A distributor of science kits sells to schools and museum shops. It needs a small wooden solar-powered rover kit that a child of eight or older builds at a table and then watches drive straight ahead in the sun. The rover should have a friendly face, and its drive should stay in sight, because seeing it turn is the lesson. When shade stops the rover on a ramp, it should stay there.

This is a cheap product. The distributor fixes the shelf price each season and asks for a lower one at every reorder, so each extra piece and each minute of packing counts. The maker is a wooden-kit workshop. It can pay for a few small moulds, but not for large ones, and it does no assembly before packing.

The builder has the distributor's PH0 screwdriver, two hands and ordinary household items. An adult may help. There is no glue and no soldering.

| Need | Target or limit |
|---|---|
| Volume | 20,000 kits a year |
| Built size | at most 115 long, 180 wide, 120 mm high |
| Built mass | at most 110 g |
| Supply | sunlight only, 3 V |
| Speed, level, full sun | 40 to 80 mm/s |
| Weak sun | still moves at a third of full sun |
| Ramp | climbs 5°, and stays put in shade |
| Stability | stays upright when tilted 20° any way |
| Ground clearance | at least 4 mm |
| Child leans on the head | 20 N downward, no damage |
| Driven axle forced by hand | 0.1 N m, no damage |
| Handling | may be lifted by any part |
| Safety | EN 71-1, no sharp points or edges |

The designer's answer:

**What the sun must move**

At the 110 g limit the rover weighs 1.08 N. A 5° ramp takes 1.08 × sin 5° = 0.094 N, and friction in plain axle holes adds about 0.01 N. With 35 mm wheels that is 0.105 N × 17.5 mm = 1.8 mN m at the axle.

A small flat solar motor turns at about 1,500 rpm loaded on 3 V. At 40 to 80 mm/s the wheels turn at 22 to 44 rpm, so the reduction must lie between 34 and 69 to 1.

**Choosing the drive and the layout**

| Choice | Option | Result |
|---|---|---|
| Drive | 2 mm motor shaft rubbing on a tyre | 17.5:1 gives 157 mm/s, too fast |
| | Spur gears | one stage at 34:1 with a 10-tooth pinion needs 340 teeth, 170 mm across at module 0.5; two stages need another shaft and more gears, and can run back in shade |
| | **Worm and one gear** | 46:1 from two mouldings; holds on the ramp |
| Panels | One 110 × 55 mm panel over the body | hides the motor and gear |
| | **Two 55 × 55 mm panels on wings** | same area, with the motor and the gear's slot open between them |
| Joints | Tabs with screws and captive nuts | 32 loose pieces of hardware |
| | **Slit tabs with one screw each** | 16 screws, no nuts |

**Two panels in parallel**

Each bought panel gives 3 V and 90 mA in full sun. The motor draws an estimated 30 mA running and 100 mA stalled. At a third of full sun one panel would give 30 mA, with nothing to spare; two give 60 mA. The head stands above the panels and can shade one, and in parallel the other still feeds the motor. With the sun square from one side, the shadow crosses up to 21 of a cell's 48 mm. At a third of full sun that panel then gives 30 × 27 / 48 = 17 mA, and both give 47 mA. A slanting sun can shade most of a cell, which leaves little more than the other panel's 30 mA.

**Worm, gear and the hole that sets their distance**

The gear has 46 teeth of module 0.5 and is 24 mm across. The speed is 1,500 / 46 × π × 35 / 60 = 60 mm/s. The gear clears the floor by 17.5 − 12 = 5.5 mm; a 30 mm wheel would leave 3 mm and miss the target.

| Front axle | Torque |
|---|---|
| Needed on the ramp | 1.8 mN m |
| Running: 0.27 × 46 × 0.35 efficiency | 4.3 mN m |
| Motor stalled: 1.18 × 46 × 0.35 | 19 mN m |

The worm's lead angle is atan(1.57 / 15.7) = 5.7°, below the friction angle of about 10° that the estimated efficiency of 0.35 implies, so the wheels shouldn't drive it back.

The motor stands shaft down on the deck. Its 6.2 mm boss sits in a 6.25 mm hole, 14.05 mm behind the front axle, which holds the motor within 0.03 mm each way. The axle itself floats by 0.1 mm each way in its 2.2 mm holes, and the tooth force pushes it away from the worm. Foam tape holds the motor down and keeps it from turning. The 6 mm worm passes through the same hole.

**Hubs that slip before teeth break**

A worm that can't be driven back puts a child's push into the gear teeth. At 0.1 N m the tooth force is 0.1 / 0.0115 = 8.7 N, or 8.7 / (1.5 × 0.5 × 0.4) = 29 MPa in bending, which acetal bears: it yields at about 65 MPa. Beyond that the hub should give way. All pressed bores are 1.93 mm on plain 2 mm shafts, and only 2 mm of the gear's bore is tight. It should slip at about 0.1 N m, an estimate with wide scatter, still to be tested.

**A chassis from one sheet**

Eighteen pieces of ten kinds come from 2 mm plywood. Slots are as wide as the sheet is thick, set for each batch, and 0.05 mm shorter than their tabs. Where a joint must hold, a 2 × 5 mm screw enters a 1.2 mm slit and spreads the tab, while its 4.8 mm flange clamps the slotted plate. The screw's tip ends inside the slit.

The deck is 52 × 90 mm. Four brackets carry the axles, 58 mm apart. Two posts, one on either side of the motor, carry the head, a box of floor, face, roof and two cheeks. From the side they hide half of the motor, and the front wheels hide the gear and worm. From above only the gear's rim shows, in its slot ahead of the face, and the drive is open to view only from low in front. That doesn't yet keep it in sight: the slot must be widened ahead of the face, so that the gear's side shows from above. Open spokes in the front wheels wouldn't do, because the tyres and brackets would still hide the worm and most of the gear. Each wing is a flat arm between the front and rear wheels. Both arms are the same piece, turned round. An arm alone would stand on a 2 mm edge, so a gusset gives it a 12 mm foot and holds it down.

**A child leaning on the head**

Posts in front of the motor would put the roof's centre 12 mm ahead of the front axle, and an unheld rover would nose over at about 0.9 N × 24 / 12 = 1.8 N. So the posts stand beside the motor, right under the roof's centre, and the head begins 1 mm behind the axle. A downward push anywhere on the head then falls between the wheels. At the head's front edge, 20 N puts 20 × 57 / 58 = 20 N on the front axle, 10 N a side.

- Axle: 10 N × 17 mm from bracket to tread is 170 N mm, or 216 MPa in 2 mm wire. In 1.5 mm wire it would be 513 MPa, and soft wire would bend.
- Post: buckles at π² × 4,000 × 8 / 58² = 94 N and carries 10 N. The head's rear edge is 14 mm behind the post, so a push there also pulls on the screw at each end with 10 × 14 / 6 = 23 N; the screws' hold in their slits is to be tested.
- Deck: a push at the head's rear edge bends it most. It puts 20 × 33 / 58 = 11.4 N on the rear axle, and 11.4 N × 45 mm from there to the posts is 513 N mm. The slots and the motor's hole leave 41.75 mm of width there, so the stress is 18 MPa, and the face grain runs along the rover to bear it. The arms' slots leave only 24.2 mm, but 25 mm from the rear axle the stress there is 18 MPa too. Across the grain, 10 N × 5 mm from post to bracket is 50 N mm, or 7 MPa if the 11.5 mm strip ahead of the gear slot took it alone; that is to be tested.
- Corner: over a cheek, 20 mm off the middle, the near wheel takes 20 × 57 / 74 = 15.4 N and the axle 334 MPa, so the wire's order must name a higher yield strength. The near post takes 20 × 35 / 30 = 23 N, its screws 23 × 14 / 6 = 54 N and the strip 13 MPa.

**What each piece is made of**

| Pieces | Material | Process |
|---|---|---|
| Deck, brackets, posts, head, arms, gussets, pads | 2 mm plywood | laser-cut; flat outlines, no tooling |
| 4 wheels | PP | moulded, parted in mid-tread, hollow toward the deck |
| Gear | acetal | moulded; ring gate, so no weld line in the hub |
| Worm | PA6 | moulded, parted along its axis; a side core forms the blind bore |
| 4 sleeves | HDPE | moulded, gated on the rim, so both ends run smooth |
| 2 axles | steel wire 23MnB4 | cut and chamfered on a header, tumbled, nickel-plated |
| Tapes | adhesive foam | die-cut |
| Push block, a tool | beech | 60 mm of 18 mm square strip, drilled, edges rounded |
| Motor, panels, screws, splice sleeves, cable tie | | bought |

The kit takes four small moulds. A moulded chassis would need large ones.

**Leads**

The motor's two 0.9 mm leads pass through a 3 mm hole in the right arm. The three red ends are twisted together under one shrink sleeve and the three black ends under another. A tie through two deck slots straps both down. There is no switch: shade stops the rover.

**Building it, and taking it apart**

The gear goes on the front axle first, because the brackets then close it in. Brackets, rear axle, sleeves and wheels follow. The gear and the sleeves are pushed on with the push block, because the axle's bare end rises toward the palm. It ends 42.5 − 0.75 = 41.75 mm above the gear, and the block's 3 mm blind hole is 45 mm deep. The block reaches 9 mm from the axle's centre and so passes under the deck, which is 10.5 mm away. It adds a piece to pack and, as a tool, isn't in the model. Each sleeve stops on a 0.3 mm card, which leaves 0.6 mm of end play. Wings and posts come next, then the motor, while nothing stands over it. Head, pads, panels and wiring finish the job. Screwed joints come apart again. The motor's tape is spent once it is lifted, and pressed hubs are meant to stay.

**Against the brief**

| Target | Verdict |
|---|---|
| 20,000 a year | not shown: laser hours, mould cavities and the cost of a kit have to be worked out |
| Size | met: 94.5 × 161 × 109 mm |
| Mass | met on estimate: 92 g |
| Sunlight, 3 V | met: two 3 V panels in parallel, no battery |
| Speed | 60 mm/s calculated; to be tested |
| Straight ahead | play lets each axle stand 0.2 / 40, or 0.3°, askew; drift to be tested |
| Drive in sight | not yet met: the gear's slot must be widened |
| Third of full sun | 60 mA against 30 mA, but little over 30 mA in the head's worst shadow; to be tested |
| 5° ramp | torque is enough; the tyres need a friction of about 0.2, so smooth boards are to be tested |
| Stays put in shade | the worm should hold; to be tested with the tyres |
| 20° tilt | met on estimate: about 30° nose down, the worst way |
| Clearance | met: 5.5 mm |
| 20 N on the head | the rover stays on its wheels, since the whole head stands between the axles; strength to be tested |
| 0.1 N m | 29 MPa in the teeth; slip torque, and the motor's tape under the worm's thrust, to be tested |
| Lifted by any part | open: a lift by a panel's rear edge puts 0.9 × 30.5 = 27 N mm on its pad's joint; to be tested once that is strengthened |
| PH0 driver and hands | to be tested, with the push block from the box; an adult presses on the gear and worm and shrinks the splices with hot air |
| EN 71-1 | to be tested; axle ends sit in blind hubs |

Weak spots, both still open:

- Each pad hangs on one slot. A 10 N press on a panel's rear edge puts 305 N mm on a 2 mm thick joint, which won't bear it. The pad needs a second support behind the arm before release.
- Pressing the gear on may take 150 N, and a dry worm more: work for an adult at a bench. Whether the wire stays straight under the push block has to be tested. The bores stretch by about 3.6%, and by 5.4% at the tightest fit, so first mouldings need a warm soak to show cracks or lost grip.

design.py (build123d, millimetres) builds the pieces and their assembly, and ends with product, the parts list, where each made piece names the folder of its shop programs. Its other words: bodies: what moves as one, the first standing still; joins: how the copies of a body hold; joints: a tree, each at 0 in the pose drawn; couples: gears, screws, belts and cables; rolls: how it runs on the floor; cables: drawn only; order: each copy with the way it comes from, and how far; show: about six seconds of the product at work; along: threaded on before the wire is fixed; in_place: wound, tied or threaded where it sits; yearly: how many are made in a year; spec: the ratings, loads, sizes and flows of such a product; lead: screwed in along its way; drives: what moves each axis; tolerances: datums, sizes and fits that matter, by piece.

FILE: design.py
"""Wooden solar rover kit: a slotted plywood chassis, two solar panels and a worm drive on the front axle."""
import math

from build123d import *


# x runs across, y rearward from the deck's front edge, z up from the floor.
SIDES = (-1, 1)
ON_BASE = (Align.CENTER, Align.CENTER, Align.MIN)
ON_EDGE = (Align.CENTER, Align.MIN)

# Plywood and its joints
PLY = 2  # set to the measured thickness of each batch: the slots follow it
TAB, SHORT_TAB = 10, 7
TAB_LEAD_IN = 0.3
TAB_PRESS = 0.05  # a slot is this much shorter than its tab
SLIT_W, SLIT_DEPTH = 1.2, 5.5  # a screw in the slit spreads the tab; the depth counts from the slotted plate's far face
TAB_SET_BACK = 0.2  # a slit tab ends below that face, so that the screw's flange clamps the plate
CORNER_R = 0.5

# Running gear
WHEEL_D, WHEEL_W = 35, 14
AXLE_D, AXLE_CHAMFER = 2, 0.3  # plain from end to end; the bright wire's minus tolerance leaves room for the nickel
AXLE_L = 85
AXLE_UNDER = 0.03  # the wire's minus tolerance
# Every hub is a plain press fit that goes on by hand. Its bore comes off a ground core pin and is checked with pin gauges.
PRESS_BORE, PRESS_BORE_TOL = AXLE_D - 0.07, 0.032  # each way; the largest bore still grips the thinnest axle or motor shaft
GUIDE_BORE = AXLE_D + 0.05  # starts a hub square on its shaft
WHEEL_GRIP, WORM_GRIP, GEAR_GRIP = 3, 3.5, 2  # the tight length at the far end of the bore
BORE_LEAD_IN = 0.3
AXLE_Z = WHEEL_D / 2
FRONT_Y, WHEELBASE = 19, 58
AXLE_YS = (FRONT_Y, FRONT_Y + WHEELBASE)
BRACKET_X, BRACKET_L, BRACKET_H, BRACKET_R = 20, 13, 14, 1.5
AXLE_DROP, AXLE_HOLE = 10.5, AXLE_D + 0.2
SLEEVE_D, SLEEVE_L, END_PLAY = 5, 3.5, 0.6
DRAFT = 1

# Wheel: z runs from the open rim to the outer face
LUGS, RIBS = 14, 70
RIB_FROM, PARTING = 5, 7
RIB_W, RIB_H = 0.8, 0.4
TREAD_STEP, CROWN = 0.5, 0.7
SIDEWALL_Z, SHOULDER_R = 12.8, 1.5
GROOVE_W, GROOVE_FLARE = 2.2, 0.8
NOTCH_W, NOTCH_L = 1.8, 1.8
SHOULDER_CUT = 1.8
SIPE_W, SIPE_L, SIPE_R = 1, 2, 17  # open toward the shoulder, and on the outer lugs only
RIM_D, ROOM_D = 33.8, 30.8
WEB = 1.8
INSIDE_R = 2
RELIEF = 0.5
DISH_D, RING_D, RING_W = 28.5, 26.5, 1
STUDS, STUD_CIRCLE, STUD_D = 20, 22, 1
SPOKES, STAR_D, STAR_RIM = 5, 19.5, 0.8
WINDOW_TIP, WINDOW_ANGLE, WINDOW_DEPTH = 5.5, 80, 1
CAP_D, CAP_GROOVE_D = 5.4, 9
HUB_D, HUB_DEPTH, HUB_FLOOR = 5, 8, 1.5

# Worm drive, 46 to 1
MODULE, PRESSURE_ANGLE, TEETH = 0.5, 20, 46
BACKLASH = 0.13  # at the pitch radii, half from the worm, half from the gear
GEAR_W = 1.5
GEAR_HUB_D, GEAR_HUB_L = 5, 1.5
WORM_D, WORM_L = 6, 10  # single start, right hand
WORM_ABOVE_AXLE = 7
MESH_SPREAD = 0.05  # added to the pitch radii: the teeth have 0.09 of play, and run from 0.12 nearer to 0.28 further apart
LEAD = math.pi * MODULE
GEAR_PITCH_R, WORM_PITCH_R = MODULE * TEETH / 2, WORM_D / 2 - MODULE
MOTOR_Y = FRONT_Y + GEAR_PITCH_R + WORM_PITCH_R + MESH_SPREAD

# Deck
DECK_W, DECK_R = 52, 3
DECK_L = 90
DECK_Z = AXLE_Z + AXLE_DROP
DECK_TOP = DECK_Z + PLY
GEAR_SLOT_W, GEAR_SLOT_FROM = 5, 11.5
GEAR_SLOT_TO = 26  # under the motor the slot narrows, so that the pilot hole wraps the boss
THROAT_W, PILOT_PLAY = 3, 0.05  # the pilot hole passes the worm and holds the motor's boss to 0.03 each way

# Posts and head
POST_X, POST_Y, POST_W, POST_H = 15, 32, 12, 58  # one on either side of the motor, under the roof's centre
HEAD_W, HEAD_FRONT = 38, 20  # the whole head stands behind the front axle, so that a push on it can't tip the rover
CHEEK_L, CHEEK_H, CHEEK_MARGIN = 32, 23, 2
CHEEK_CLIP_L, CHEEK_CLIP_H = 10, 9
FLOOR_L, ROOF_L, ROOF_SETBACK, FACE_H = 26, 22, 1, 18
EYE_W, EYE_H, EYE_X, EYE_UP = 11, 7.5, 10, 2
MOUTH_D, MOUTH_DOWN = 8, 3.5
FLOOR_Z = DECK_TOP + POST_H
HEAD_Z = FLOOR_Z - CHEEK_MARGIN
ROOF_Z = HEAD_Z + CHEEK_H - CHEEK_MARGIN - PLY
FLOOR_Y = HEAD_FRONT + CHEEK_L - FLOOR_L / 2
ROOF_Y = HEAD_FRONT + ROOF_SETBACK + ROOF_L / 2
FACE_Y, FACE_Z = HEAD_FRONT + CHEEK_MARGIN + PLY / 2, ROOF_Z - FACE_H / 2

# Wings
ARM_Y, ARM_SEAM = 52, 0.4
ARM_FOOT, ARM_BEAM_H, ARM_H, ARM_TIP_W, ARM_ANGLE = 33.5, 15, 31, 16.5, 55
ARM_TAB_XS = (6.5, 20.5)
LEAD_HOLE_X, LEAD_HOLE_D = 7, 3
GUSSET_X, GUSSET_L, GUSSET_H, GUSSET_R = 14, 12, 14, 5
GUSSET_Y = ARM_Y - PLY / 2 - GUSSET_L / 2
ARM_RUN = 1 / math.tan(math.radians(ARM_ANGLE))
PAD_X, PAD_Z = ARM_FOOT + ARM_H * ARM_RUN - ARM_TIP_W / 2, DECK_TOP + ARM_H
PAD_L, PAD_W, PAD_R = 29, 19, 1.5

# Double-sided foam tape
MOTOR_TAPE, MOTOR_TAPE_T, MOTOR_TAPE_HOLE = 16, 0.5, 8  # the hole clears the motor's bush
PANEL_TAPE_T, PANEL_TAPE_HOLE = 1.5, 6  # the hole clears the pad's screw
TAPE_MARGIN, TAPE_R = 0.5, 1

# Solar panel
PANEL_L, PANEL_W, PANEL_T, PANEL_EDGE_R = 55, 55, 2.5, 2.1
PANEL_X, PANEL_Y, PANEL_Z = 53, ARM_Y + 3, PAD_Z + PLY + PANEL_TAPE_T
CELLS, CELL_W, CELL_L, CELL_GAP, CELL_SHIFT = 6, 7.2, 48, 0.6, -1.2
CELL_T = 0.2
RIBBON_L, RIBBON_W, RIBBON_T = 48, 1.5, 0.1
FINGERS, FINGER_PITCH, FINGER_W = 5, 1.4, 0.2  # on each cell, they collect its current for the ribbon
TERMINAL_D, TERMINAL_H, TERMINAL_YS = 3.5, 1.5, (11, 17)

# Type 300 motor: z runs up from the face that the shaft leaves
MOTOR_D, MOTOR_H, MOTOR_EDGE_R = 24, 12, 0.6
MOTOR_Z, MOTOR_TURN = DECK_TOP + MOTOR_TAPE_T, 20
CAP_SINK, CAP_BOSS_D, CAP_BOSS_H = 0.2, 5, 0.8
RECESS_X, RECESS_L, RECESS_W, RECESS_DEPTH = 8.3, 7, 3.2, 0.4
CAP_HOLE_D, CAP_HOLE_CIRCLE, CAP_HOLE_TURN = 1.5, 13, 5
VENT_X, VENT_L, VENT_W = 4.3, 3, 0.8
DIMPLE_D, DIMPLE_CIRCLE, DIMPLE_TURN = 1.6, 17, -40
CRIMPS, CRIMP_W = 4, 2
FACE_HOLES, FACE_HOLE_D, FACE_HOLE_CIRCLE, ODD_HOLE_X = 6, 1.3, 17, 9
CAN_WALL, CAP_T = 0.5, 1.2
BOSS_D, BOSS_H, BOSS_CHAMFER, BUSH_L, BUSH_PLAY = 6.2, 1.7, 0.3, 1, 0.04
SHAFT_D, SHAFT_OUT = 2, 12
WORM_DEPTH = AXLE_Z + WORM_ABOVE_AXLE - (MOTOR_Z - SHAFT_OUT)  # the shaft stops on the floor of the bore
MAGNET_BORE, MAGNET_H = 19.4, 6.5
POLES, CORE_D, CORE_Z, CORE_H, SHOE_T, POLE_GAP = 3, 18.6, 3, 3, 1.2, 2
COIL_L, COIL_W, COIL_H = 4.6, 5.5, 6
COMMUTATOR_D, THRUST_PLAY = 3.6, 0.1
BRUSH_T, BRUSH_H, BRUSH_POST = 0.15, 1, 2
OUTLET_W, OUTLET_OUT, OUTLET_H = 4, 1, 2.2

# Flanged tapping screw, cross recess PH0
SCREW_D, SCREW_L, SCREW_PITCH, SCREW_POINT = 2, 5, 0.8, 1.2
FLANGE_D, FLANGE_T, SCREW_HEAD_D, SCREW_HEAD_H = 4.8, 0.4, 3.4, 1.3
CROSS_L, CROSS_W, CROSS_DEPTH = 2, 0.5, 1

# Wiring
PANEL_LEAD_D, MOTOR_LEAD_D = 1.3, 0.9
SPLICE_D, SPLICE_BORE, SPLICE_L, SPLICE_X, SPLICE_Y = 3.6, 2.8, 14, -6, 75
TIE_W, TIE_T, TIE_HEAD = 2.5, 0.8, (3.4, 4.4, 4)
TIE_SLOT_L = 3.5  # the tie straps both splices to the deck through two slots
SPLICE_Z = DECK_TOP + SPLICE_D / 2


def add_tab(at, heading, width, slit=0):
    """Adds a tab to the open sketch. It stands on the edge at `at` and points to `heading`, in degrees from +x."""
    half, end = width / 2, PLY - TAB_SET_BACK if slit else PLY
    with Locations(Location(at, heading - 90)):
        Polygon((half, 0), (half, end - TAB_LEAD_IN), (half - TAB_LEAD_IN, end), (TAB_LEAD_IN - half, end),
                (-half, end - TAB_LEAD_IN), (-half, 0), align=None)
        if slit:
            with Locations((0, PLY - slit)):
                Rectangle(SLIT_W, slit, align=ON_EDGE, mode=Mode.SUBTRACT)


def cut_slots(places, heading, tab):
    """Cuts slots for tabs of that width from the open sketch."""
    with Locations(*places):
        Rectangle(tab - TAB_PRESS, PLY, rotation=heading, mode=Mode.SUBTRACT)


def make_deck():
    with BuildPart() as deck:
        with BuildSketch():
            RectangleRounded(DECK_W, DECK_L, DECK_R, align=ON_EDGE)
            cut_slots([(s * BRACKET_X, y) for s in SIDES for y in AXLE_YS], 90, TAB)
            cut_slots([(s * POST_X, POST_Y) for s in SIDES], 90, SHORT_TAB)
            cut_slots([(s * GUSSET_X, GUSSET_Y) for s in SIDES], 90, SHORT_TAB)
            cut_slots([(s * x, ARM_Y) for s in SIDES for x in ARM_TAB_XS], 0, SHORT_TAB)
            with Locations((0, GEAR_SLOT_FROM)):
                Rectangle(GEAR_SLOT_W, GEAR_SLOT_TO - GEAR_SLOT_FROM, align=ON_EDGE, mode=Mode.SUBTRACT)
                Rectangle(THROAT_W, MOTOR_Y - GEAR_SLOT_FROM, align=ON_EDGE, mode=Mode.SUBTRACT)
            with Locations((0, MOTOR_Y)):
                Circle((BOSS_D + PILOT_PLAY) / 2, mode=Mode.SUBTRACT)
            with Locations(*[(SPLICE_X, SPLICE_Y + s * (SPLICE_D + PLY / 2)) for s in SIDES]):
                Rectangle(TIE_SLOT_L, PLY, mode=Mode.SUBTRACT)
        extrude(amount=PLY)
    return deck.part


def make_axle_bracket():
    with BuildPart() as bracket:
        with BuildSketch() as plate:
            Rectangle(BRACKET_L, BRACKET_H, align=(Align.CENTER, Align.MAX))
            fillet(plate.vertices().group_by(Axis.Y)[0], BRACKET_R)
            add_tab((0, 0), 90, TAB, SLIT_DEPTH)
            with Locations((0, -AXLE_DROP)):
                Circle(AXLE_HOLE / 2, mode=Mode.SUBTRACT)
        extrude(amount=PLY)
    return bracket.part


def make_post():
    with BuildPart() as post:
        with BuildSketch():
            Rectangle(POST_W, POST_H, align=ON_EDGE)
            add_tab((0, 0), -90, SHORT_TAB, SLIT_DEPTH)
            add_tab((0, POST_H), 90, SHORT_TAB, SLIT_DEPTH)
        extrude(amount=PLY)
    return post.part


def make_head_floor():
    with BuildPart() as floor:
        with BuildSketch():
            RectangleRounded(HEAD_W, FLOOR_L, CORNER_R)
            for s in SIDES:
                add_tab((s * HEAD_W / 2, 0), 90 - s * 90, TAB, SLIT_DEPTH)
            cut_slots([(s * POST_X, POST_Y - FLOOR_Y) for s in SIDES], 90, SHORT_TAB)
        extrude(amount=PLY)
    return floor.part


def make_roof():
    with BuildPart() as roof:
        with BuildSketch():
            RectangleRounded(HEAD_W, ROOF_L, CORNER_R)
            for s in SIDES:
                add_tab((s * HEAD_W / 2, 0), 90 - s * 90, TAB)
        extrude(amount=PLY)
    return roof.part


def make_face_plate():
    with BuildPart() as face:
        with BuildSketch():
            Rectangle(HEAD_W, FACE_H)
            for s in SIDES:
                add_tab((s * HEAD_W / 2, 0), 90 - s * 90, TAB)
            with Locations(*[(s * EYE_X, EYE_UP) for s in SIDES]):
                Ellipse(EYE_W / 2, EYE_H / 2, mode=Mode.SUBTRACT)
            with BuildLine():
                smile = CenterArc((0, -MOUTH_DOWN), MOUTH_D / 2, 180, 180)
                Line(smile @ 1, smile @ 0)
            make_face(mode=Mode.SUBTRACT)
        extrude(amount=PLY)
    return face.part


def make_cheek():
    with BuildPart() as cheek:
        with BuildSketch() as plate:
            Polygon((0, 0), (CHEEK_L, 0), (CHEEK_L, CHEEK_H - CHEEK_CLIP_H), (CHEEK_L - CHEEK_CLIP_L, CHEEK_H),
                    (0, CHEEK_H), align=None)
            fillet(plate.vertices(), CORNER_R)
            cut_slots([(y - HEAD_FRONT, z + PLY / 2 - HEAD_Z) for y, z in ((FLOOR_Y, FLOOR_Z), (ROOF_Y, ROOF_Z))], 0, TAB)
            cut_slots([(FACE_Y - HEAD_FRONT, FACE_Z - HEAD_Z)], 90, TAB)
        extrude(amount=PLY)
    return cheek.part


def make_wing_arm():
    tip_inner = PAD_X - ARM_TIP_W / 2
    knee = tip_inner - (ARM_H - ARM_BEAM_H) * ARM_RUN
    with BuildPart() as arm:
        with BuildSketch() as plate:
            Polygon((ARM_SEAM / 2, 0), (ARM_FOOT, 0), (tip_inner + ARM_TIP_W, ARM_H), (tip_inner, ARM_H),
                    (knee, ARM_BEAM_H), (ARM_SEAM / 2, ARM_BEAM_H), align=None)
            fillet(plate.vertices(), CORNER_R)
            for x in ARM_TAB_XS:
                add_tab((x, 0), -90, SHORT_TAB, PLY)
            add_tab((PAD_X, ARM_H), 90, TAB, SLIT_DEPTH)
            cut_slots([(GUSSET_X, GUSSET_H / 2)], 90, SHORT_TAB)
            with Locations((LEAD_HOLE_X, GUSSET_H / 2)):
                Circle(LEAD_HOLE_D / 2, mode=Mode.SUBTRACT)
        extrude(amount=PLY)
    return arm.part


def make_gusset():
    with BuildPart() as gusset:
        with BuildSketch() as plate:
            Rectangle(GUSSET_L, GUSSET_H, align=ON_EDGE)
            fillet(plate.vertices().group_by(Axis.Y)[-1].sort_by(Axis.X)[0], GUSSET_R)
            add_tab((0, 0), -90, SHORT_TAB, SLIT_DEPTH)
            add_tab((GUSSET_L / 2, GUSSET_H / 2), 0, SHORT_TAB, SLIT_DEPTH)
        extrude(amount=PLY)
    return gusset.part


def make_panel_pad():
    with BuildPart() as pad:
        with BuildSketch():
            RectangleRounded(PAD_L, PAD_W, PAD_R)
            cut_slots([(0, 0)], 0, TAB)
        extrude(amount=PLY)
    return pad.part


def make_motor_tape():
    with BuildPart() as tape:
        with BuildSketch():
            RectangleRounded(MOTOR_TAPE, MOTOR_TAPE, TAPE_R)
            Circle(MOTOR_TAPE_HOLE / 2, mode=Mode.SUBTRACT)
        extrude(amount=MOTOR_TAPE_T)
    return tape.part


def make_panel_tape():
    with BuildPart() as tape:
        with BuildSketch():
            RectangleRounded(PAD_L - 2 * TAPE_MARGIN, PAD_W - 2 * TAPE_MARGIN, TAPE_R)
            Circle(PANEL_TAPE_HOLE / 2, mode=Mode.SUBTRACT)
        extrude(amount=PANEL_TAPE_T)
    return tape.part


def make_axle():
    with BuildPart() as axle:
        Cylinder(AXLE_D / 2, AXLE_L)
        chamfer(axle.edges().filter_by(GeomType.CIRCLE), AXLE_CHAMFER)
    return axle.part


def bore_mouths(part, bore):
    """The edges where a pressed bore leaves a part."""
    return part.edges().filter_by(GeomType.CIRCLE).filter_by(lambda e: abs(e.radius - bore / 2) < 1e-4)


def hub_bore(grip, depth):
    """The room for a shaft, up from its mouth at z = 0: lead-in, guide, a short ramp, then the grip to the far end."""
    guide_r, grip_z = GUIDE_BORE / 2, depth - grip
    with BuildPart() as room:
        with BuildSketch(Plane.XZ):
            Polygon((0, 0), (guide_r + BORE_LEAD_IN, 0), (guide_r, BORE_LEAD_IN), (guide_r, grip_z - BORE_LEAD_IN),
                    (PRESS_BORE / 2, grip_z), (PRESS_BORE / 2, depth), (0, depth), align=None)
        revolve(axis=Axis.Z)
    return room.part


def make_sleeve():
    with BuildPart() as sleeve:
        with BuildSketch():
            Circle(SLEEVE_D / 2)
        extrude(amount=SLEEVE_L, taper=DRAFT)
        Hole(PRESS_BORE / 2)
        chamfer(bore_mouths(sleeve, PRESS_BORE), BORE_LEAD_IN)
    return sleeve.part


def polar(radius, degrees):
    return radius * math.cos(math.radians(degrees)), radius * math.sin(math.radians(degrees))


def gear_flank(side):
    """Root, pitch and tip points of an involute flank of the tooth that points along +x."""
    base_r = GEAR_PITCH_R * math.cos(math.radians(PRESSURE_ANGLE))

    def involute(r):
        angle = math.acos(base_r / r)
        return math.tan(angle) - angle

    half_tooth = (LEAD - BACKLASH) / 4 / GEAR_PITCH_R + involute(GEAR_PITCH_R)
    return [polar(r, side * math.degrees(half_tooth - involute(r)))
            for r in (GEAR_PITCH_R - 1.25 * MODULE, GEAR_PITCH_R, GEAR_PITCH_R + MODULE)]


def make_axle_gear():
    length = GEAR_W + GEAR_HUB_L
    bore = hub_bore(GEAR_GRIP, length)
    with BuildPart() as gear:
        with BuildSketch():
            with BuildLine():
                left, right = (ThreePointArc(*gear_flank(s)) for s in SIDES)
                Line(left @ 1, right @ 1)
                Line(left @ 0, right @ 0)
            tooth = make_face(mode=Mode.PRIVATE)
            Circle(GEAR_PITCH_R - 1.25 * MODULE)
            with PolarLocations(0, TEETH):
                add(tooth)
        extrude(amount=GEAR_W)
        with BuildSketch(Plane.XY.offset(GEAR_W)):
            Circle(GEAR_HUB_D / 2)
        extrude(amount=GEAR_HUB_L, taper=DRAFT)
        fillet(gear.edges(Select.LAST).filter_by(GeomType.CIRCLE).sort_by(Axis.Z)[0], GEAR_W / 2)
        # The axle enters at the hub's end
        with Locations(Pos(0, 0, length) * Rot(180, 0, 0)):
            add(bore, mode=Mode.SUBTRACT)
    return gear.part


def worm_groove():
    """One turn of the worm's groove, starting on +x at z = 0."""
    root_r, out_r = WORM_PITCH_R - 1.25 * MODULE, WORM_D / 2 + 0.1
    half = {r: (LEAD + BACKLASH) / 4 + (r - WORM_PITCH_R) * math.tan(math.radians(PRESSURE_ANGLE)) for r in (root_r, out_r)}
    with BuildPart() as groove:
        with BuildLine():
            Helix(LEAD, LEAD, WORM_PITCH_R)
        with BuildSketch(Plane.XZ):
            Polygon((root_r, -half[root_r]), (out_r, -half[out_r]), (out_r, half[out_r]), (root_r, half[root_r]), align=None)
        sweep(is_frenet=True)
    return groove.part


def worm_bore():
    """The worm's blind bore, open at the top."""
    return Pos(0, 0, WORM_ABOVE_AXLE) * Rot(180, 0, 0) * hub_bore(WORM_GRIP, WORM_DEPTH)


def make_worm():
    """z = 0 is the height of the axle, where the groove faces +x."""
    groove, bore, bottom = worm_groove(), worm_bore(), WORM_ABOVE_AXLE - WORM_L
    with BuildPart() as worm:
        with Locations((0, 0, bottom)):
            Cylinder(WORM_D / 2, WORM_L, rotation=(0, 0, 45), align=ON_BASE)
        chamfer(worm.edges().filter_by(GeomType.CIRCLE), MODULE)
        for turn in range(math.floor(bottom / LEAD) - 1, math.ceil(WORM_ABOVE_AXLE / LEAD) + 1):
            with Locations((0, 0, turn * LEAD)):
                add(groove, mode=Mode.SUBTRACT)
        add(bore, mode=Mode.SUBTRACT)
    return worm.part


def tread_cutter(*stations):
    """A groove in the tread on +x, through stations (z, radius of its floor, width). It widens the way the mould opens."""
    with BuildPart() as cutter:
        for z, floor_r, width in stations:
            with BuildSketch(Plane.XY.offset(z)):
                with Locations((floor_r, 0)):
                    Rectangle(WHEEL_D / 2 + 1 - floor_r, width, align=(Align.MIN, Align.CENTER))
        loft(ruled=True)
    return cutter.part


def sipe_cutter():
    """A shallow facet in the tread on +x, with a slanted step at its root."""
    root, half = PARTING + SIPE_W / 2, SIPE_W / 2
    flared = half + (SIDEWALL_Z - root) * math.tan(math.radians(2 * DRAFT))
    with BuildPart() as cutter:
        with BuildSketch(Plane.YZ.offset(SIPE_R)):
            Polygon((half, root), (flared, SIDEWALL_Z), (-flared, SIDEWALL_Z), (-half, root + SIPE_L), align=None)
        extrude(amount=WHEEL_D / 2 - SIPE_R)
    return cutter.part


def wheel_room():
    """The hollow of the wheel, round its hub."""
    rim_r = ROOM_D / 2
    top, hub_z, lean = WHEEL_W - RELIEF - WEB, WHEEL_W - HUB_FLOOR - HUB_DEPTH, math.tan(math.radians(DRAFT))
    with BuildPart() as room:
        with BuildSketch(Plane.XZ) as section:
            Polygon((0, 0), (rim_r, 0), (rim_r - top * lean, top), (HUB_D / 2 + (top - hub_z) * lean, top),
                    (HUB_D / 2, hub_z), (0, hub_z), align=None)
            fillet(section.vertices().group_by(Axis.Y)[-1].sort_by(Axis.X)[-1], INSIDE_R)
            fillet(section.vertices().group_by(Axis.Y)[-1].sort_by(Axis.X)[0], WEB / 2)
        revolve(axis=Axis.Z)
    return room.part


def make_wheel():
    r, face_z, hub_z = WHEEL_D / 2, WHEEL_W - RELIEF, WHEEL_W - HUB_FLOOR - HUB_DEPTH
    band_r, rim_r, shoulder_r = r - RIB_H, RIM_D / 2, r - CROWN
    half_pitch = 180 / LUGS
    inner_groove = tread_cutter((0, rim_r - TREAD_STEP, GROOVE_W + GROOVE_FLARE / 2), (RIB_FROM, band_r - TREAD_STEP, GROOVE_W))
    inner_notch = tread_cutter((0, rim_r - TREAD_STEP, NOTCH_W), (NOTCH_L, rim_r - TREAD_STEP / 2, NOTCH_W - GROOVE_FLARE / 2))
    outer_groove = tread_cutter((PARTING, r - TREAD_STEP, GROOVE_W - GROOVE_FLARE),
                                (PARTING + NOTCH_L, r - TREAD_STEP - CROWN / 2, GROOVE_W),
                                (SIDEWALL_Z - SHOULDER_R, r - SHOULDER_CUT, GROOVE_W + GROOVE_FLARE / 2),
                                (SIDEWALL_Z, DISH_D / 2 + RELIEF / 2, GROOVE_W + GROOVE_FLARE))
    outer_notch = tread_cutter((SIDEWALL_Z - SHOULDER_R - NOTCH_L, r - TREAD_STEP - CROWN / 2, NOTCH_W - GROOVE_FLARE / 2),
                               (SIDEWALL_Z, r - SHOULDER_CUT + TREAD_STEP, NOTCH_W + GROOVE_FLARE / 2))
    sipe, room, bore = sipe_cutter(), wheel_room(), hub_bore(WHEEL_GRIP, HUB_DEPTH)
    with BuildPart() as wheel:
        with BuildSketch(Plane.XZ) as section:
            Polygon((0, 0), (rim_r, 0), (band_r, RIB_FROM), (band_r, PARTING), (r, PARTING), (shoulder_r, SIDEWALL_Z),
                    (DISH_D / 2, SIDEWALL_Z), (RING_D / 2 + RELIEF / 2, face_z), (0, face_z), align=None)
            fillet(section.vertices().sort_by_distance((shoulder_r, SIDEWALL_Z))[0], SHOULDER_R)
        revolve(axis=Axis.Z)
        # Two staggered rows of notched lugs
        with PolarLocations(0, LUGS, start_angle=half_pitch / 2):
            add([inner_groove, outer_notch], mode=Mode.SUBTRACT)
        with PolarLocations(0, LUGS, start_angle=-half_pitch / 2):
            add([outer_groove, inner_notch], mode=Mode.SUBTRACT)
        # A slanted sipe in each outer lug, which runs out in the crown
        with PolarLocations(0, LUGS, start_angle=half_pitch):
            add(sipe, mode=Mode.SUBTRACT)
        # The band of fine ribs between them
        with BuildSketch(Plane.XY.offset(RIB_FROM)):
            with PolarLocations(r - 2 * RIB_H, RIBS, start_angle=half_pitch / 2):
                Rectangle(3 * RIB_H, RIB_W, align=(Align.MIN, Align.CENTER))
            Circle(r, mode=Mode.INTERSECT)
        extrude(amount=PARTING - RIB_FROM)
        # Ring, studs, centre cap and five-spoke star on the outer face
        with BuildSketch(Plane.XY.offset(face_z)):
            Circle(RING_D / 2)
            Circle(RING_D / 2 - RING_W, mode=Mode.SUBTRACT)
            Circle(STAR_D / 2)
            Circle(CAP_GROOVE_D / 2, mode=Mode.SUBTRACT)
            Circle(CAP_D / 2)
            with PolarLocations(STUD_CIRCLE / 2, STUDS):
                Circle(STUD_D / 2)
        extrude(amount=RELIEF)
        with BuildSketch(Plane.XY.offset(WHEEL_W)):
            with PolarLocations(WINDOW_TIP, SPOKES):
                Polygon((0, 0), *(polar(WINDOW_TIP, s * WINDOW_ANGLE / 2) for s in SIDES), align=None)
            Circle(STAR_D / 2 - STAR_RIM, mode=Mode.INTERSECT)
        extrude(amount=-WINDOW_DEPTH, mode=Mode.SUBTRACT)
        add(room, mode=Mode.SUBTRACT)
        # The axle stops on the floor of the hub's bore
        with Locations((0, 0, hub_z)):
            add(bore, mode=Mode.SUBTRACT)
    return wheel.part


def make_motor():
    """Can, end cap, ring magnet, bushes, brushes and lead outlet of the bought motor."""
    inner_r, cap_z, cap_top = MOTOR_D / 2 - CAN_WALL, MOTOR_H - CAP_SINK - CAP_T, MOTOR_H - CAP_SINK
    brush_z = cap_z - BRUSH_POST
    with BuildPart() as motor:
        with BuildSketch(Plane.XZ) as section:
            Polygon((0, -BOSS_H), (BOSS_D / 2, -BOSS_H), (BOSS_D / 2, 0), (MOTOR_D / 2, 0), (MOTOR_D / 2, MOTOR_H),
                    (inner_r, MOTOR_H), (inner_r, cap_top), (CAP_BOSS_D / 2, cap_top),
                    (CAP_BOSS_D / 2, cap_top + CAP_BOSS_H), (0, cap_top + CAP_BOSS_H), align=None)
            for corner in ((MOTOR_D / 2, 0), (CAP_BOSS_D / 2, cap_top + CAP_BOSS_H)):
                fillet(section.vertices().sort_by_distance(corner)[0], MOTOR_EDGE_R)
            chamfer(section.vertices().sort_by_distance((BOSS_D / 2, -BOSS_H))[0], BOSS_CHAMFER)
            Polygon((0, BUSH_L), (BOSS_D / 2, BUSH_L), (BOSS_D / 2, CAN_WALL), (MAGNET_BORE / 2, CAN_WALL),
                    (MAGNET_BORE / 2, BUSH_L + MAGNET_H), (inner_r, BUSH_L + MAGNET_H), (inner_r, cap_z), (0, cap_z),
                    align=None, mode=Mode.SUBTRACT)
        revolve(axis=Axis.Z)
        with Locations((0, 0, -BOSS_H)):
            Cylinder((SHAFT_D + BUSH_PLAY) / 2, BOSS_H + cap_top + THRUST_PLAY, align=ON_BASE, mode=Mode.SUBTRACT)
        with BuildSketch(Plane.XY.offset(cap_top)):
            with PolarLocations(RECESS_X, 2):
                SlotOverall(RECESS_L, RECESS_W, rotation=90)
            with PolarLocations(DIMPLE_CIRCLE / 2, 2, start_angle=DIMPLE_TURN):
                Circle(DIMPLE_D / 2)
        extrude(amount=-RECESS_DEPTH, mode=Mode.SUBTRACT)
        with Locations((0, 0, cap_top)), PolarLocations(CAP_HOLE_CIRCLE / 2, 2, start_angle=90 + CAP_HOLE_TURN):
            Hole(CAP_HOLE_D / 2, CAP_T)
        with Locations((0, 0, cap_z)), PolarLocations(VENT_X, 2):
            Box(VENT_W, VENT_L, CAP_T, align=ON_BASE, mode=Mode.SUBTRACT)
        # The can's rim is crimped down onto the cap
        with Locations((0, 0, cap_top)), PolarLocations(inner_r, CRIMPS, start_angle=180 / CRIMPS):
            Box(3 * CAN_WALL, CRIMP_W, CAP_SINK, align=ON_BASE, mode=Mode.SUBTRACT)
        # Mounting holes round the shaft, which the kit doesn't use
        with BuildSketch():
            with PolarLocations(FACE_HOLE_CIRCLE / 2, FACE_HOLES, start_angle=180 / FACE_HOLES):
                Circle(FACE_HOLE_D / 2)
            with Locations((ODD_HOLE_X, 0)):
                Circle(FACE_HOLE_D / 2)
        extrude(amount=CAN_WALL, mode=Mode.SUBTRACT)
        with Locations((0, 0, brush_z)), PolarLocations(0, 2):
            with Locations((RECESS_X, COMMUTATOR_D / 2)):
                Box(BRUSH_POST, BRUSH_POST, BRUSH_POST, align=ON_BASE)
            with Locations((RECESS_X, (COMMUTATOR_D + BUSH_PLAY) / 2)):
                Box(RECESS_X + BRUSH_POST, BRUSH_T, BRUSH_H, align=(Align.MAX, Align.MIN, Align.MIN))
        with Locations((0, inner_r, cap_z - OUTLET_H)):
            Box(OUTLET_W, CAN_WALL + OUTLET_OUT, OUTLET_H, align=(Align.CENTER, Align.MIN, Align.MIN))
    return motor.part


def make_motor_rotor():
    """Shaft, commutator and three-pole wound armature of the bought motor."""
    cap_top = MOTOR_H - CAP_SINK
    shoe_r = CORE_D / 2 - SHOE_T
    with BuildPart() as rotor:
        with Locations((0, 0, -SHAFT_OUT)):
            Cylinder(SHAFT_D / 2, SHAFT_OUT + cap_top, align=ON_BASE)
        chamfer(rotor.edges().filter_by(GeomType.CIRCLE), AXLE_CHAMFER)
        with Locations((0, 0, BUSH_L + THRUST_PLAY)):
            Cylinder(COMMUTATOR_D / 2, cap_top - CAP_T - BUSH_L - 2 * THRUST_PLAY, align=ON_BASE)
        with BuildSketch(Plane.XY.offset(CORE_Z)):
            Circle(CORE_D / 2)
            Circle(shoe_r, mode=Mode.SUBTRACT)
            with PolarLocations(shoe_r, POLES, start_angle=180 / POLES):
                Rectangle(3 * SHOE_T, POLE_GAP, mode=Mode.SUBTRACT)
            with PolarLocations(0, POLES):
                Rectangle(shoe_r + SHOE_T / 2, POLE_GAP, align=(Align.MIN, Align.CENTER))
        extrude(amount=CORE_H)
        for pole in range(POLES):
            way = polar(1, pole * 360 / POLES)
            with BuildSketch(Plane((0, 0, CORE_Z + CORE_H / 2), x_dir=(0, 0, 1), z_dir=way).offset(shoe_r - COIL_L - SHOE_T / 2)):
                RectangleRounded(COIL_H, COIL_W, SHOE_T)
            extrude(amount=COIL_L)
    return rotor.part


CELL_XS = [CELL_SHIFT + (k - (CELLS - 1) / 2) * (CELL_W + CELL_GAP) for k in range(CELLS)]
RIBBON_X = CELL_XS[0] - CELL_W / 2 + RIBBON_L / 2


def make_solar_panel():
    """Board and rounded resin coat of the bought panel, with its two solder terminals underneath."""
    with BuildPart() as panel:
        Box(PANEL_L, PANEL_W, PANEL_T, align=ON_BASE)
        fillet(panel.edges().group_by(Axis.Z)[-1], PANEL_EDGE_R)
        with Locations(*[(x, 0, PANEL_T - CELL_T) for x in CELL_XS]):
            Box(CELL_W, CELL_L, CELL_T, align=ON_BASE, mode=Mode.SUBTRACT)
        with Locations(*[(0, y, -TERMINAL_H) for y in TERMINAL_YS]):
            Cone(TERMINAL_D / 3, TERMINAL_D / 2, TERMINAL_H, align=ON_BASE)
    return panel.part


def make_solar_cell():
    with BuildPart() as cell:
        Box(CELL_W, CELL_L, CELL_T, align=ON_BASE)
    return cell.part


def make_cell_ribbon():
    """The conductors on a panel's cells: the collector fingers, and the ribbon across them, which dips between the cells."""
    with BuildPart() as ribbon:
        with BuildSketch():
            with Locations((RIBBON_X, 0)):
                Rectangle(RIBBON_L, RIBBON_W)
            with Locations(*[(x, 0) for x in CELL_XS]), GridLocations(FINGER_PITCH, 0, FINGERS, 1):
                Rectangle(FINGER_W, CELL_L)
        extrude(amount=RIBBON_T)
        with Locations(*[(x + (CELL_W + CELL_GAP) / 2, 0, RIBBON_T / 2) for x in CELL_XS[:-1]]):
            Box(CELL_GAP, RIBBON_W, RIBBON_T, align=ON_BASE, mode=Mode.SUBTRACT)
    return ribbon.part


def make_screw():
    with BuildPart() as screw:
        with BuildSketch(Plane.XZ) as section:
            Polygon((0, -SCREW_L), (SCREW_D / 8, -SCREW_L), (SCREW_D / 2, SCREW_POINT - SCREW_L), (SCREW_D / 2, 0),
                    (FLANGE_D / 2, 0), (FLANGE_D / 2, FLANGE_T), (SCREW_HEAD_D / 2, FLANGE_T),
                    (SCREW_HEAD_D / 2, SCREW_HEAD_H), (0, SCREW_HEAD_H), align=None)
            fillet(section.vertices().sort_by_distance((SCREW_HEAD_D / 2, SCREW_HEAD_H))[0], 2 * FLANGE_T)
        revolve(axis=Axis.Z)
        with BuildSketch(Plane.XZ):
            Polygon((-CROSS_W / 2, SCREW_HEAD_H - CROSS_DEPTH), (CROSS_W / 2, SCREW_HEAD_H - CROSS_DEPTH),
                    (CROSS_L / 2, SCREW_HEAD_H), (-CROSS_L / 2, SCREW_HEAD_H), align=None)
        wing = extrude(amount=CROSS_W / 2, both=True, mode=Mode.PRIVATE)
        with PolarLocations(0, 2, angular_range=180):
            add(wing, mode=Mode.SUBTRACT)
    return screw.part


def make_splice_sleeve():
    with BuildPart() as sleeve:
        Cylinder(SPLICE_D / 2, SPLICE_L)
        Hole(SPLICE_BORE / 2)
    return sleeve.part


def make_cable_tie():
    """Drawn tight round the two sleeves and the deck under them, with its tail cut off."""
    with BuildPart() as tie:
        with BuildSketch():
            for band, mode in ((TIE_T, Mode.ADD), (0, Mode.SUBTRACT)):
                with BuildSketch(mode=mode) as loop:
                    with Locations((0, -SPLICE_D / 2 - PLY - band)):
                        Rectangle(2 * (SPLICE_D + band), SPLICE_D + PLY + 2 * band, align=ON_EDGE)
                    fillet(loop.vertices().group_by(Axis.Y)[-1], SPLICE_D / 2 + band)
                    if band:
                        fillet(loop.vertices().group_by(Axis.Y)[0], band)
        extrude(amount=TIE_W / 2, both=True)
        with Locations((-SPLICE_D - TIE_T / 4, -SPLICE_D / 2, 0)):
            Box(*TIE_HEAD, align=(Align.MAX, Align.MIN, Align.CENTER))
    return tie.part


def lengthwise(x, y, z):
    """Place of a plate that stands fore and aft, with its middle at x."""
    return Location(Plane((x - PLY / 2, y, z), x_dir=(0, 1, 0), z_dir=(1, 0, 0)))


def crosswise(side, y, z):
    """Place of a plate that stands across the rover, with its middle at y and its own x toward that side."""
    return Location(Plane((0, y + side * PLY / 2, z), x_dir=(side, 0, 0), z_dir=(0, -side, 0)))


def on_axle(side, x, y, turn=0):
    """Place of a piece on an axle, x from the middle, with its own z pointing outward on that side."""
    return Location(Plane((side * x, y, AXLE_Z), x_dir=(0, 1, 0), z_dir=(side, 0, 0))) * Rot(0, 0, turn)


def facing(at, way):
    """Place of a screw whose head looks that way."""
    return Location(Plane(at, z_dir=way))

LEFT, RIGHT, FRONT, REAR, DOWN, UP = (-1, 0, 0), (1, 0, 0), (0, -1, 0), (0, 1, 0), (0, 0, -1), (0, 0, 1)
WHEEL_X, WHEEL_TURN = AXLE_L / 2 + HUB_FLOOR - WHEEL_W, 18
SLEEVE_X = BRACKET_X + (PLY + END_PLAY) / 2
MOTOR_PLACE = Pos(0, MOTOR_Y, MOTOR_Z) * Rot(0, 0, MOTOR_TURN)
PANEL_PLACES = [Pos(s * PANEL_X, PANEL_Y, PANEL_Z) for s in SIDES]

if __name__ == "__main__":
    bracket, post, cheek, arm, gusset = make_axle_bracket(), make_post(), make_cheek(), make_wing_arm(), make_gusset()
    pad, panel_tape, panel, cell, ribbon = make_panel_pad(), make_panel_tape(), make_solar_panel(), make_solar_cell(), make_cell_ribbon()
    axle, sleeve, wheel, screw, splice = make_axle(), make_sleeve(), make_wheel(), make_screw(), make_splice_sleeve()
    assembly = Compound(children=[
        Pos(0, 0, DECK_Z) * make_deck(),  # Deck-1
        *[lengthwise(s * BRACKET_X, y, DECK_Z) * bracket for y in AXLE_YS for s in SIDES],  # Axle bracket
        *[lengthwise(s * POST_X, POST_Y, DECK_TOP) * post for s in SIDES],  # Post
        Pos(0, FLOOR_Y, FLOOR_Z) * make_head_floor(),  # Head floor-1
        *[lengthwise(s * (HEAD_W + PLY) / 2, HEAD_FRONT, HEAD_Z) * cheek for s in SIDES],  # Cheek
        crosswise(1, FACE_Y, FACE_Z) * make_face_plate(),  # Face plate-1
        Pos(0, ROOF_Y, ROOF_Z) * make_roof(),  # Roof-1
        *[crosswise(s, ARM_Y, DECK_TOP) * arm for s in SIDES],  # Wing arm
        *[lengthwise(s * GUSSET_X, GUSSET_Y, DECK_TOP) * gusset for s in SIDES],  # Gusset
        *[Pos(s * PAD_X, ARM_Y, PAD_Z) * pad for s in SIDES],  # Panel pad
        *[Pos(s * PAD_X, ARM_Y, PAD_Z + PLY) * panel_tape for s in SIDES],  # Panel tape
        *[place * panel for place in PANEL_PLACES],  # Solar panel
        *[place * Pos(x, 0, PANEL_T - CELL_T) * cell for place in PANEL_PLACES for x in CELL_XS],  # Solar cell
        *[place * Pos(0, 0, PANEL_T) * ribbon for place in PANEL_PLACES],  # Cell ribbon
        Pos(0, MOTOR_Y, DECK_TOP) * make_motor_tape(),  # Motor tape-1
        MOTOR_PLACE * make_motor(),  # Motor-1
        MOTOR_PLACE * make_motor_rotor(),  # Motor rotor-1
        Pos(0, MOTOR_Y, AXLE_Z) * Rot(0, 0, -90) * make_worm(),  # Worm-1
        on_axle(-1, -GEAR_W / 2, FRONT_Y) * make_axle_gear(),  # Axle gear-1
        *[on_axle(1, 0, y) * axle for y in AXLE_YS],  # Axle
        *[on_axle(s, SLEEVE_X, y) * sleeve for y in AXLE_YS for s in SIDES],  # Sleeve
        *[on_axle(s, WHEEL_X, y, WHEEL_TURN) * wheel for y in AXLE_YS for s in SIDES],  # Wheel
        *[facing((s * BRACKET_X, y, DECK_TOP), UP) * screw for y in AXLE_YS for s in SIDES],  # Screw
        *[facing((s * GUSSET_X, ARM_Y + PLY / 2, DECK_TOP + GUSSET_H / 2), REAR) * screw for s in SIDES],  # Screw
        *[facing((s * GUSSET_X, GUSSET_Y, DECK_Z), DOWN) * screw for s in SIDES],  # Screw
        *[facing((s * POST_X, POST_Y, DECK_Z), DOWN) * screw for s in SIDES],  # Screw
        *[facing((s * POST_X, POST_Y, FLOOR_Z + PLY), UP) * screw for s in SIDES],  # Screw
        *[facing((s * (HEAD_W / 2 + PLY), FLOOR_Y, FLOOR_Z + PLY / 2), (s, 0, 0)) * screw for s in SIDES],  # Screw
        *[facing((s * PAD_X, ARM_Y, PAD_Z + PLY), UP) * screw for s in SIDES],  # Screw
        *[Pos(SPLICE_X, SPLICE_Y + s * SPLICE_D / 2, SPLICE_Z) * Rot(0, 90, 0) * splice for s in SIDES],  # Splice sleeve
        Location(Plane((SPLICE_X, SPLICE_Y, SPLICE_Z), x_dir=REAR, z_dir=RIGHT)) * make_cable_tie(),  # Cable tie-1
    ])


MOTOR = "type 300 solar motor 24 x 12, boss 6.2, plain shaft 2 x 12, 3 V 1500 rpm, 0.1 A stalled, with leads"
PANEL = "epoxy solar panel 55 x 55, 3 V 90 mA, with leads"
MOTOR_RPM, WORM_EFFICIENCY = 1500, 0.35  # at 3 V and the running torque
MOTOR_TORQUE, STALL_TORQUE = 0.00027, 0.00118  # N m
AXLE_SPEED = round(MOTOR_RPM * 360 / 60 / TEETH)  # degrees a second
AXLE_TORQUE, AXLE_STALL_TORQUE = (round(t * TEETH * WORM_EFFICIENCY, 4) for t in (MOTOR_TORQUE, STALL_TORQUE))
HAND_PRESS, PUSH_TORQUE = 20, 0.1  # N on the head; N m at about which a new gear slips on its axle


def plywood(folder):
    return {"folder": folder, "material": "plywood", "finish": "plywood"}


def pressed_bore(z):
    """The gauged size of a hub's bore, which is tight at that height."""
    return {"features": [{"at": [PRESS_BORE / 2, 0, z], "size": [-PRESS_BORE_TOL, PRESS_BORE_TOL]}]}


def copies(piece, *numbers):
    return [f"{piece}-{n}" for n in numbers]


def put(names, way, travel):
    return {"put": names if isinstance(names, list) else [names], "from": list(way), "travel": travel}


def axle_body(n):
    return [f"Axle-{n}", *copies("Sleeve", 2 * n - 1, 2 * n), *copies("Wheel", 2 * n - 1, 2 * n)]


def panel_unit(n):
    return [f"Solar panel-{n}", *copies("Solar cell", *range(CELLS * (n - 1) + 1, CELLS * n + 1)), f"Cell ribbon-{n}"]


def lead(d, colour, *points):
    """A wire through points (place, heading) on the chassis."""
    return {"d": d, "finish": colour, "through": [["chassis", list(at), list(way)] for at, way in points]}


def panel_terminal(side, pole):
    """Where a lead leaves a panel's terminal for the middle of the rover: pole 0 is plus, 1 is minus."""
    return (side * (PANEL_X - TERMINAL_D / 3), PANEL_Y + TERMINAL_YS[pole], PANEL_Z - TERMINAL_H / 2), (-side, 0, -0.2)


def through_arm(lane):
    """A motor lead from its outlet through the hole in the right arm, in lane -1 or 1."""
    apart = lane * MOTOR_LEAD_D * 0.55
    outlet = MOTOR_PLACE * Pos(OUTLET_W / 2, (MOTOR_D + OUTLET_OUT) / 2, MOTOR_H - CAP_SINK - CAP_T - OUTLET_H / 2 + apart)
    hole = [((LEAD_HOLE_X + apart, ARM_Y + s * PLY / 2, DECK_TOP + GUSSET_H / 2 + apart), REAR) for s in SIDES]
    return [(tuple(outlet.position), (*polar(1, MOTOR_TURN), 0)), *hole]


def into_splice(pole, end, lane=0):
    """The last stretch of a lead, from that end of a sleeve to the twisted joint in its middle."""
    y, z = SPLICE_Y + (0.5 - pole) * SPLICE_D, SPLICE_Z + lane * PANEL_LEAD_D / 2
    return [((x, y, z), (-end, 0, 0)) for x in (SPLICE_X + end * (SPLICE_L / 2 + 1), SPLICE_X)]


PLUS, MINUS = 0, 1
RED, BLACK = "#e0323c plastic", "black plastic"

product = {
    "name": "Wooden solar rover kit",
    "yearly": 20000,
    "pieces": {
        "Deck": plywood("deck"),
        "Axle bracket": plywood("axle_bracket"),
        "Post": plywood("post"),
        "Head floor": plywood("head_floor"),
        "Cheek": plywood("cheek"),
        "Face plate": plywood("face_plate"),
        "Roof": plywood("roof"),
        "Wing arm": plywood("wing_arm"),
        "Gusset": plywood("gusset"),
        "Panel pad": plywood("panel_pad"),
        "Wheel": {"folder": "wheel", "material": "PP", "finish": "#26282b plastic"},
        "Axle gear": {"folder": "axle_gear", "material": "acetal (POM)", "finish": "#f07818 plastic"},
        "Sleeve": {"folder": "sleeve", "material": "HDPE", "finish": "#f07818 plastic"},
        "Worm": {"folder": "worm", "material": "PA6", "finish": "white plastic"},
        "Axle": {"folder": "axle", "material": "bolt steel 23MnB4", "finish": "nickel"},
        # Both tapes are foam with adhesive and a peel-off liner on each face
        "Motor tape": {"folder": "motor_tape", "material": "foam", "finish": "white foam"},
        "Panel tape": {"folder": "panel_tape", "material": "foam", "finish": "white foam"},
        "Motor": {"bought": MOTOR, "material": "steel", "finish": "zinc steel", "grams": 17},
        "Motor rotor": {"bought": MOTOR, "material": "steel", "finish": "steel", "grams": 5},
        "Solar panel": {"bought": PANEL, "material": "epoxy", "finish": "#16181a plastic", "grams": 11.8},
        "Solar cell": {"bought": PANEL, "material": "silicon", "finish": "#39456e plastic", "grams": 0.16},
        "Cell ribbon": {"bought": PANEL, "material": "copper", "finish": "tin", "grams": 0.06},
        "Screw": {"bought": "flanged pan-head tapping screw PWA 2 x 5, cross recess", "material": "steel", "finish": "nickel", "grams": 0.2,
                  "threads": [{"male": True, "d": SCREW_D, "pitch": -SCREW_PITCH, "from": [0, 0, 0], "to": [0, 0, -SCREW_L]}]},
        "Splice sleeve": {"bought": "heat-shrink sleeve 3.6 x 14 over a twisted wire splice", "material": "polyolefin", "finish": "black plastic", "grams": 0.1},
        "Cable tie": {"bought": "nylon cable tie 2.5 x 100", "material": "PA6", "finish": "white plastic", "grams": 0.1},
    },
    "tolerances": {
        "Axle": {"features": [{"at": [AXLE_D / 2, 0, 0], "size": [-AXLE_UNDER, 0]}]},
        "Axle gear": pressed_bore(GEAR_GRIP / 2),
        "Worm": pressed_bore(WORM_ABOVE_AXLE - WORM_DEPTH + WORM_GRIP / 2),
        "Wheel": pressed_bore(WHEEL_W - HUB_FLOOR - WHEEL_GRIP / 2),
        "Sleeve": pressed_bore(SLEEVE_L / 2),
    },
    "bodies": {
        "chassis": ["Deck-1"],
        "front wheels": [*axle_body(1), "Axle gear-1"],
        "rear wheels": axle_body(2),
        "rotor": ["Motor rotor-1", "Worm-1"],
    },
    "joins": [
        *[[f"Axle bracket-{n}", "Deck-1", "press"] for n in range(1, 5)],
        *[[f"{piece}-{n}", "Deck-1", "press"] for piece in ("Post", "Wing arm", "Gusset") for n in (1, 2)],
        *[[f"{piece}-{n}", f"Wing arm-{n}", "press"] for piece in ("Gusset", "Panel pad") for n in (1, 2)],
        *[[f"Post-{n}", "Head floor-1", "press"] for n in (1, 2)],
        *[[f"{piece}-1", f"Cheek-{n}", "press"] for piece in ("Head floor", "Face plate", "Roof") for n in (1, 2)],
        # The tapes bring their own pressure-sensitive adhesive, and the builder uses no glue
        *[[f"Panel tape-{n}", f"{piece}-{n}", "glue"] for piece in ("Panel pad", "Solar panel") for n in (1, 2)],
        *[["Motor tape-1", copy, "glue"] for copy in ("Deck-1", "Motor-1")],
        # Cells and ribbon come bedded in the resin of the bought panel
        *[[copy, f"Solar panel-{n}", "glue"] for n in (1, 2) for copy in panel_unit(n)[1:]],
        *[[copy, f"Axle-{n}", "press"] for n in (1, 2) for copy in axle_body(n)[1:]],
        ["Axle gear-1", "Axle-1", "press"],
        ["Worm-1", "Motor rotor-1", "press"],
        # The tie is a strap that locks in its own ratchet head
        *[["Cable tie-1", copy, "tie"] for copy in ("Splice sleeve-1", "Splice sleeve-2", "Deck-1")],
    ],
    "joints": [
        {"name": "front axle", "type": "hinge", "on": "chassis", "moves": "front wheels", "at": [0, AXLE_YS[0], AXLE_Z], "axis": RIGHT},
        {"name": "rear axle", "type": "hinge", "on": "chassis", "moves": "rear wheels", "at": [0, AXLE_YS[1], AXLE_Z], "axis": RIGHT},
        {"name": "motor shaft", "type": "hinge", "on": "chassis", "moves": "rotor", "at": [0, MOTOR_Y, MOTOR_Z], "axis": UP},
    ],
    # The worm drives the gear and cannot be driven back; the ratio is written from the axle's side
    "couples": [{"follows": "motor shaft", "drive": "front axle", "ratio": -TEETH, "between": ["Worm-1", "Axle gear-1"]}],
    "drives": [{"joint": "front axle", "by": ["Motor-1", "Motor rotor-1"], "rated": AXLE_TORQUE, "peak": AXLE_STALL_TORQUE,
                "speed": AXLE_SPEED, "brake": False}],
    "rolls": {"along": FRONT, "wheels": [["front axle", "Wheel-1", "Wheel-2"], ["rear axle", "Wheel-3", "Wheel-4"]], "driven_by": "front axle"},
    # One rail: the two panels in parallel, 3 V and 0.18 A in full sun. It feeds the motor directly (0.03 A running,
    # 0.1 A stalled): all red leads meet in one splice, all black leads in the other. The leads bear 1 A.
    # There is no driver, brake, encoder, sensor or stop button: shade stops the rover.
    "cables": [
        lead(PANEL_LEAD_D, RED, panel_terminal(1, PLUS), ((25, 64, 54), (-1, 0, -0.5)), ((6, 64, 45.5), (-1, 0, -0.35)),
             ((-11, 63, 40), (-1, 0, -0.3)), ((-20, 70, 36), (0, 1, -0.3)), *into_splice(PLUS, -1)),
        lead(PANEL_LEAD_D, RED, panel_terminal(-1, PLUS), ((-28, 61, 54.5), (1, -0.1, -0.7)), ((-11, 60.5, 45.5), (1, 0, -0.3)),
             ((8, 60.5, 41), (1, 0, -0.25)), ((19, 69, 36), (0, 1, -0.3)), *into_splice(PLUS, 1, -1)),
        lead(PANEL_LEAD_D, BLACK, panel_terminal(1, MINUS), ((27, 68, 51.5), (-1, 0, -0.6)), ((16, 68, 44.5), (-1, 0.1, -0.8)),
             *into_splice(MINUS, 1, 1)),
        lead(PANEL_LEAD_D, BLACK, panel_terminal(-1, MINUS), ((-39, 66, 52), (1, -0.2, -0.5)), ((-23, 66, 47), (1, 0, -0.4)),
             ((-6, 65.5, 39), (1, -0.2, -0.55)), ((4, 61.5, 33.5), (1, 0, -0.25)), ((9.5, 67, 31.5), REAR), *into_splice(MINUS, 1, -1)),
        lead(MOTOR_LEAD_D, RED, *through_arm(-1), ((2, 57.5, 36), LEFT), ((-2, 57.5, 40), UP), ((3, 57.5, 44.5), (1, 0, 0.3)),
             ((15, 58, 48), RIGHT), ((24.5, 60, 45), (0.6, 0.8, -0.6)), ((22.5, 70, 39), (-0.5, 1, -0.5)), ((13, 77.5, 34), (-1, 0, -0.2)),
             *into_splice(PLUS, 1, 1)),
        lead(MOTOR_LEAD_D, BLACK, *through_arm(1), ((7.5, 57, 41.5), UP), ((2, 55.5, 46.5), (-1, 0, 0.3)), ((-9, 55.5, 48), LEFT),
             ((-20, 56, 44), (-1, 0.3, -1)), ((-24, 65, 35), (0, 1, -0.7)), ((-19, 73, 32), (1, 0.3, 0)), *into_splice(MINUS, -1)),
    ],
    "order": [
        {"put": ["Deck-1"]},
        # The axle stands on the bench, and the gear is pushed down to its middle, hub first; the brackets then slip over its ends
        {"group": "drive axle", "steps": [{"put": ["Axle-1"]}, put("Axle gear-1", RIGHT, AXLE_L),
                                          put("Axle bracket-1", LEFT, 30), put("Axle bracket-2", RIGHT, 30)]},
        put("@drive axle", DOWN, 20),
        put(copies("Axle bracket", 3, 4), DOWN, 10),
        put(copies("Screw", 1, 2, 3, 4), UP, 10),
        put("Axle-2", RIGHT, AXLE_L),
        # Sleeves and wheels go on with the axle's far end on the bench, so that the brackets bear none of the push.
        # The sleeves centre the gear in its slot, and each stops on a 0.3 mm card that is held against its bracket.
        put(copies("Sleeve", 1, 3), LEFT, 25),
        put(copies("Sleeve", 2, 4), RIGHT, 25),
        put(copies("Wheel", 1, 3), LEFT, 20),
        put(copies("Wheel", 2, 4), RIGHT, 20),
        *[step for n in (1, 2) for step in (
            {"group": f"wing {n}", "steps": [{"put": [f"Wing arm-{n}"]}, put(f"Gusset-{n}", FRONT, 10), put(f"Screw-{n + 4}", REAR, 10)]},
            put(f"@wing {n}", UP, 20))],
        put(copies("Screw", 7, 8), DOWN, 10),
        put(copies("Post", 1, 2), UP, 10),
        put(copies("Screw", 9, 10), DOWN, 10),
        # The worm is pushed home with the end cap on the bench. The boss finds its pilot hole before the tape touches the deck.
        {"group": "motor", "steps": [{"put": ["Motor-1", "Motor rotor-1"]}, put("Worm-1", DOWN, 15), put("Motor tape-1", DOWN, 20)]},
        # Only the worm and rotor turn as they wind into mesh, while the can goes straight down
        {**put("@motor", UP, 20), "lead": LEAD, "at": [0, MOTOR_Y, MOTOR_Z]},
        put("Head floor-1", UP, 10),
        put(copies("Screw", 11, 12), UP, 10),
        put("Cheek-1", LEFT, 10),
        put("Face plate-1", RIGHT, 45),
        put("Roof-1", RIGHT, 45),
        put("Cheek-2", RIGHT, 10),
        put("Screw-13", LEFT, 10),
        put("Screw-14", RIGHT, 10),
        put(copies("Panel pad", 1, 2), UP, 10),
        put(copies("Screw", 15, 16), UP, 10),
        put(copies("Panel tape", 1, 2), UP, 10),
        put(panel_unit(1), UP, 10),
        put(panel_unit(2), UP, 10),
        # Each sleeve is slid over its twisted joint and shrunk before it is laid on the deck
        put("Splice sleeve-1", UP, 20),
        put("Splice sleeve-2", UP, 20),
        {"put": ["Cable tie-1"], "in_place": "tied"},
    ],
    "show": [{"move": {"front axle": 6 * AXLE_SPEED}, "seconds": 6, "steady": True}],
    # The worst load is a child who leans on the head and pushes the rover along against its worm.
    "spec": {"grams": 92, "size": [160, None, 105], "volts": 3,
             "loads": [{"on": "Roof-1", "newtons": HAND_PRESS, "way": DOWN, "at": [0, ROOF_Y, ROOF_Z + PLY]},
                       {"joint": "front axle", "newton_metres": PUSH_TORQUE}]},
}
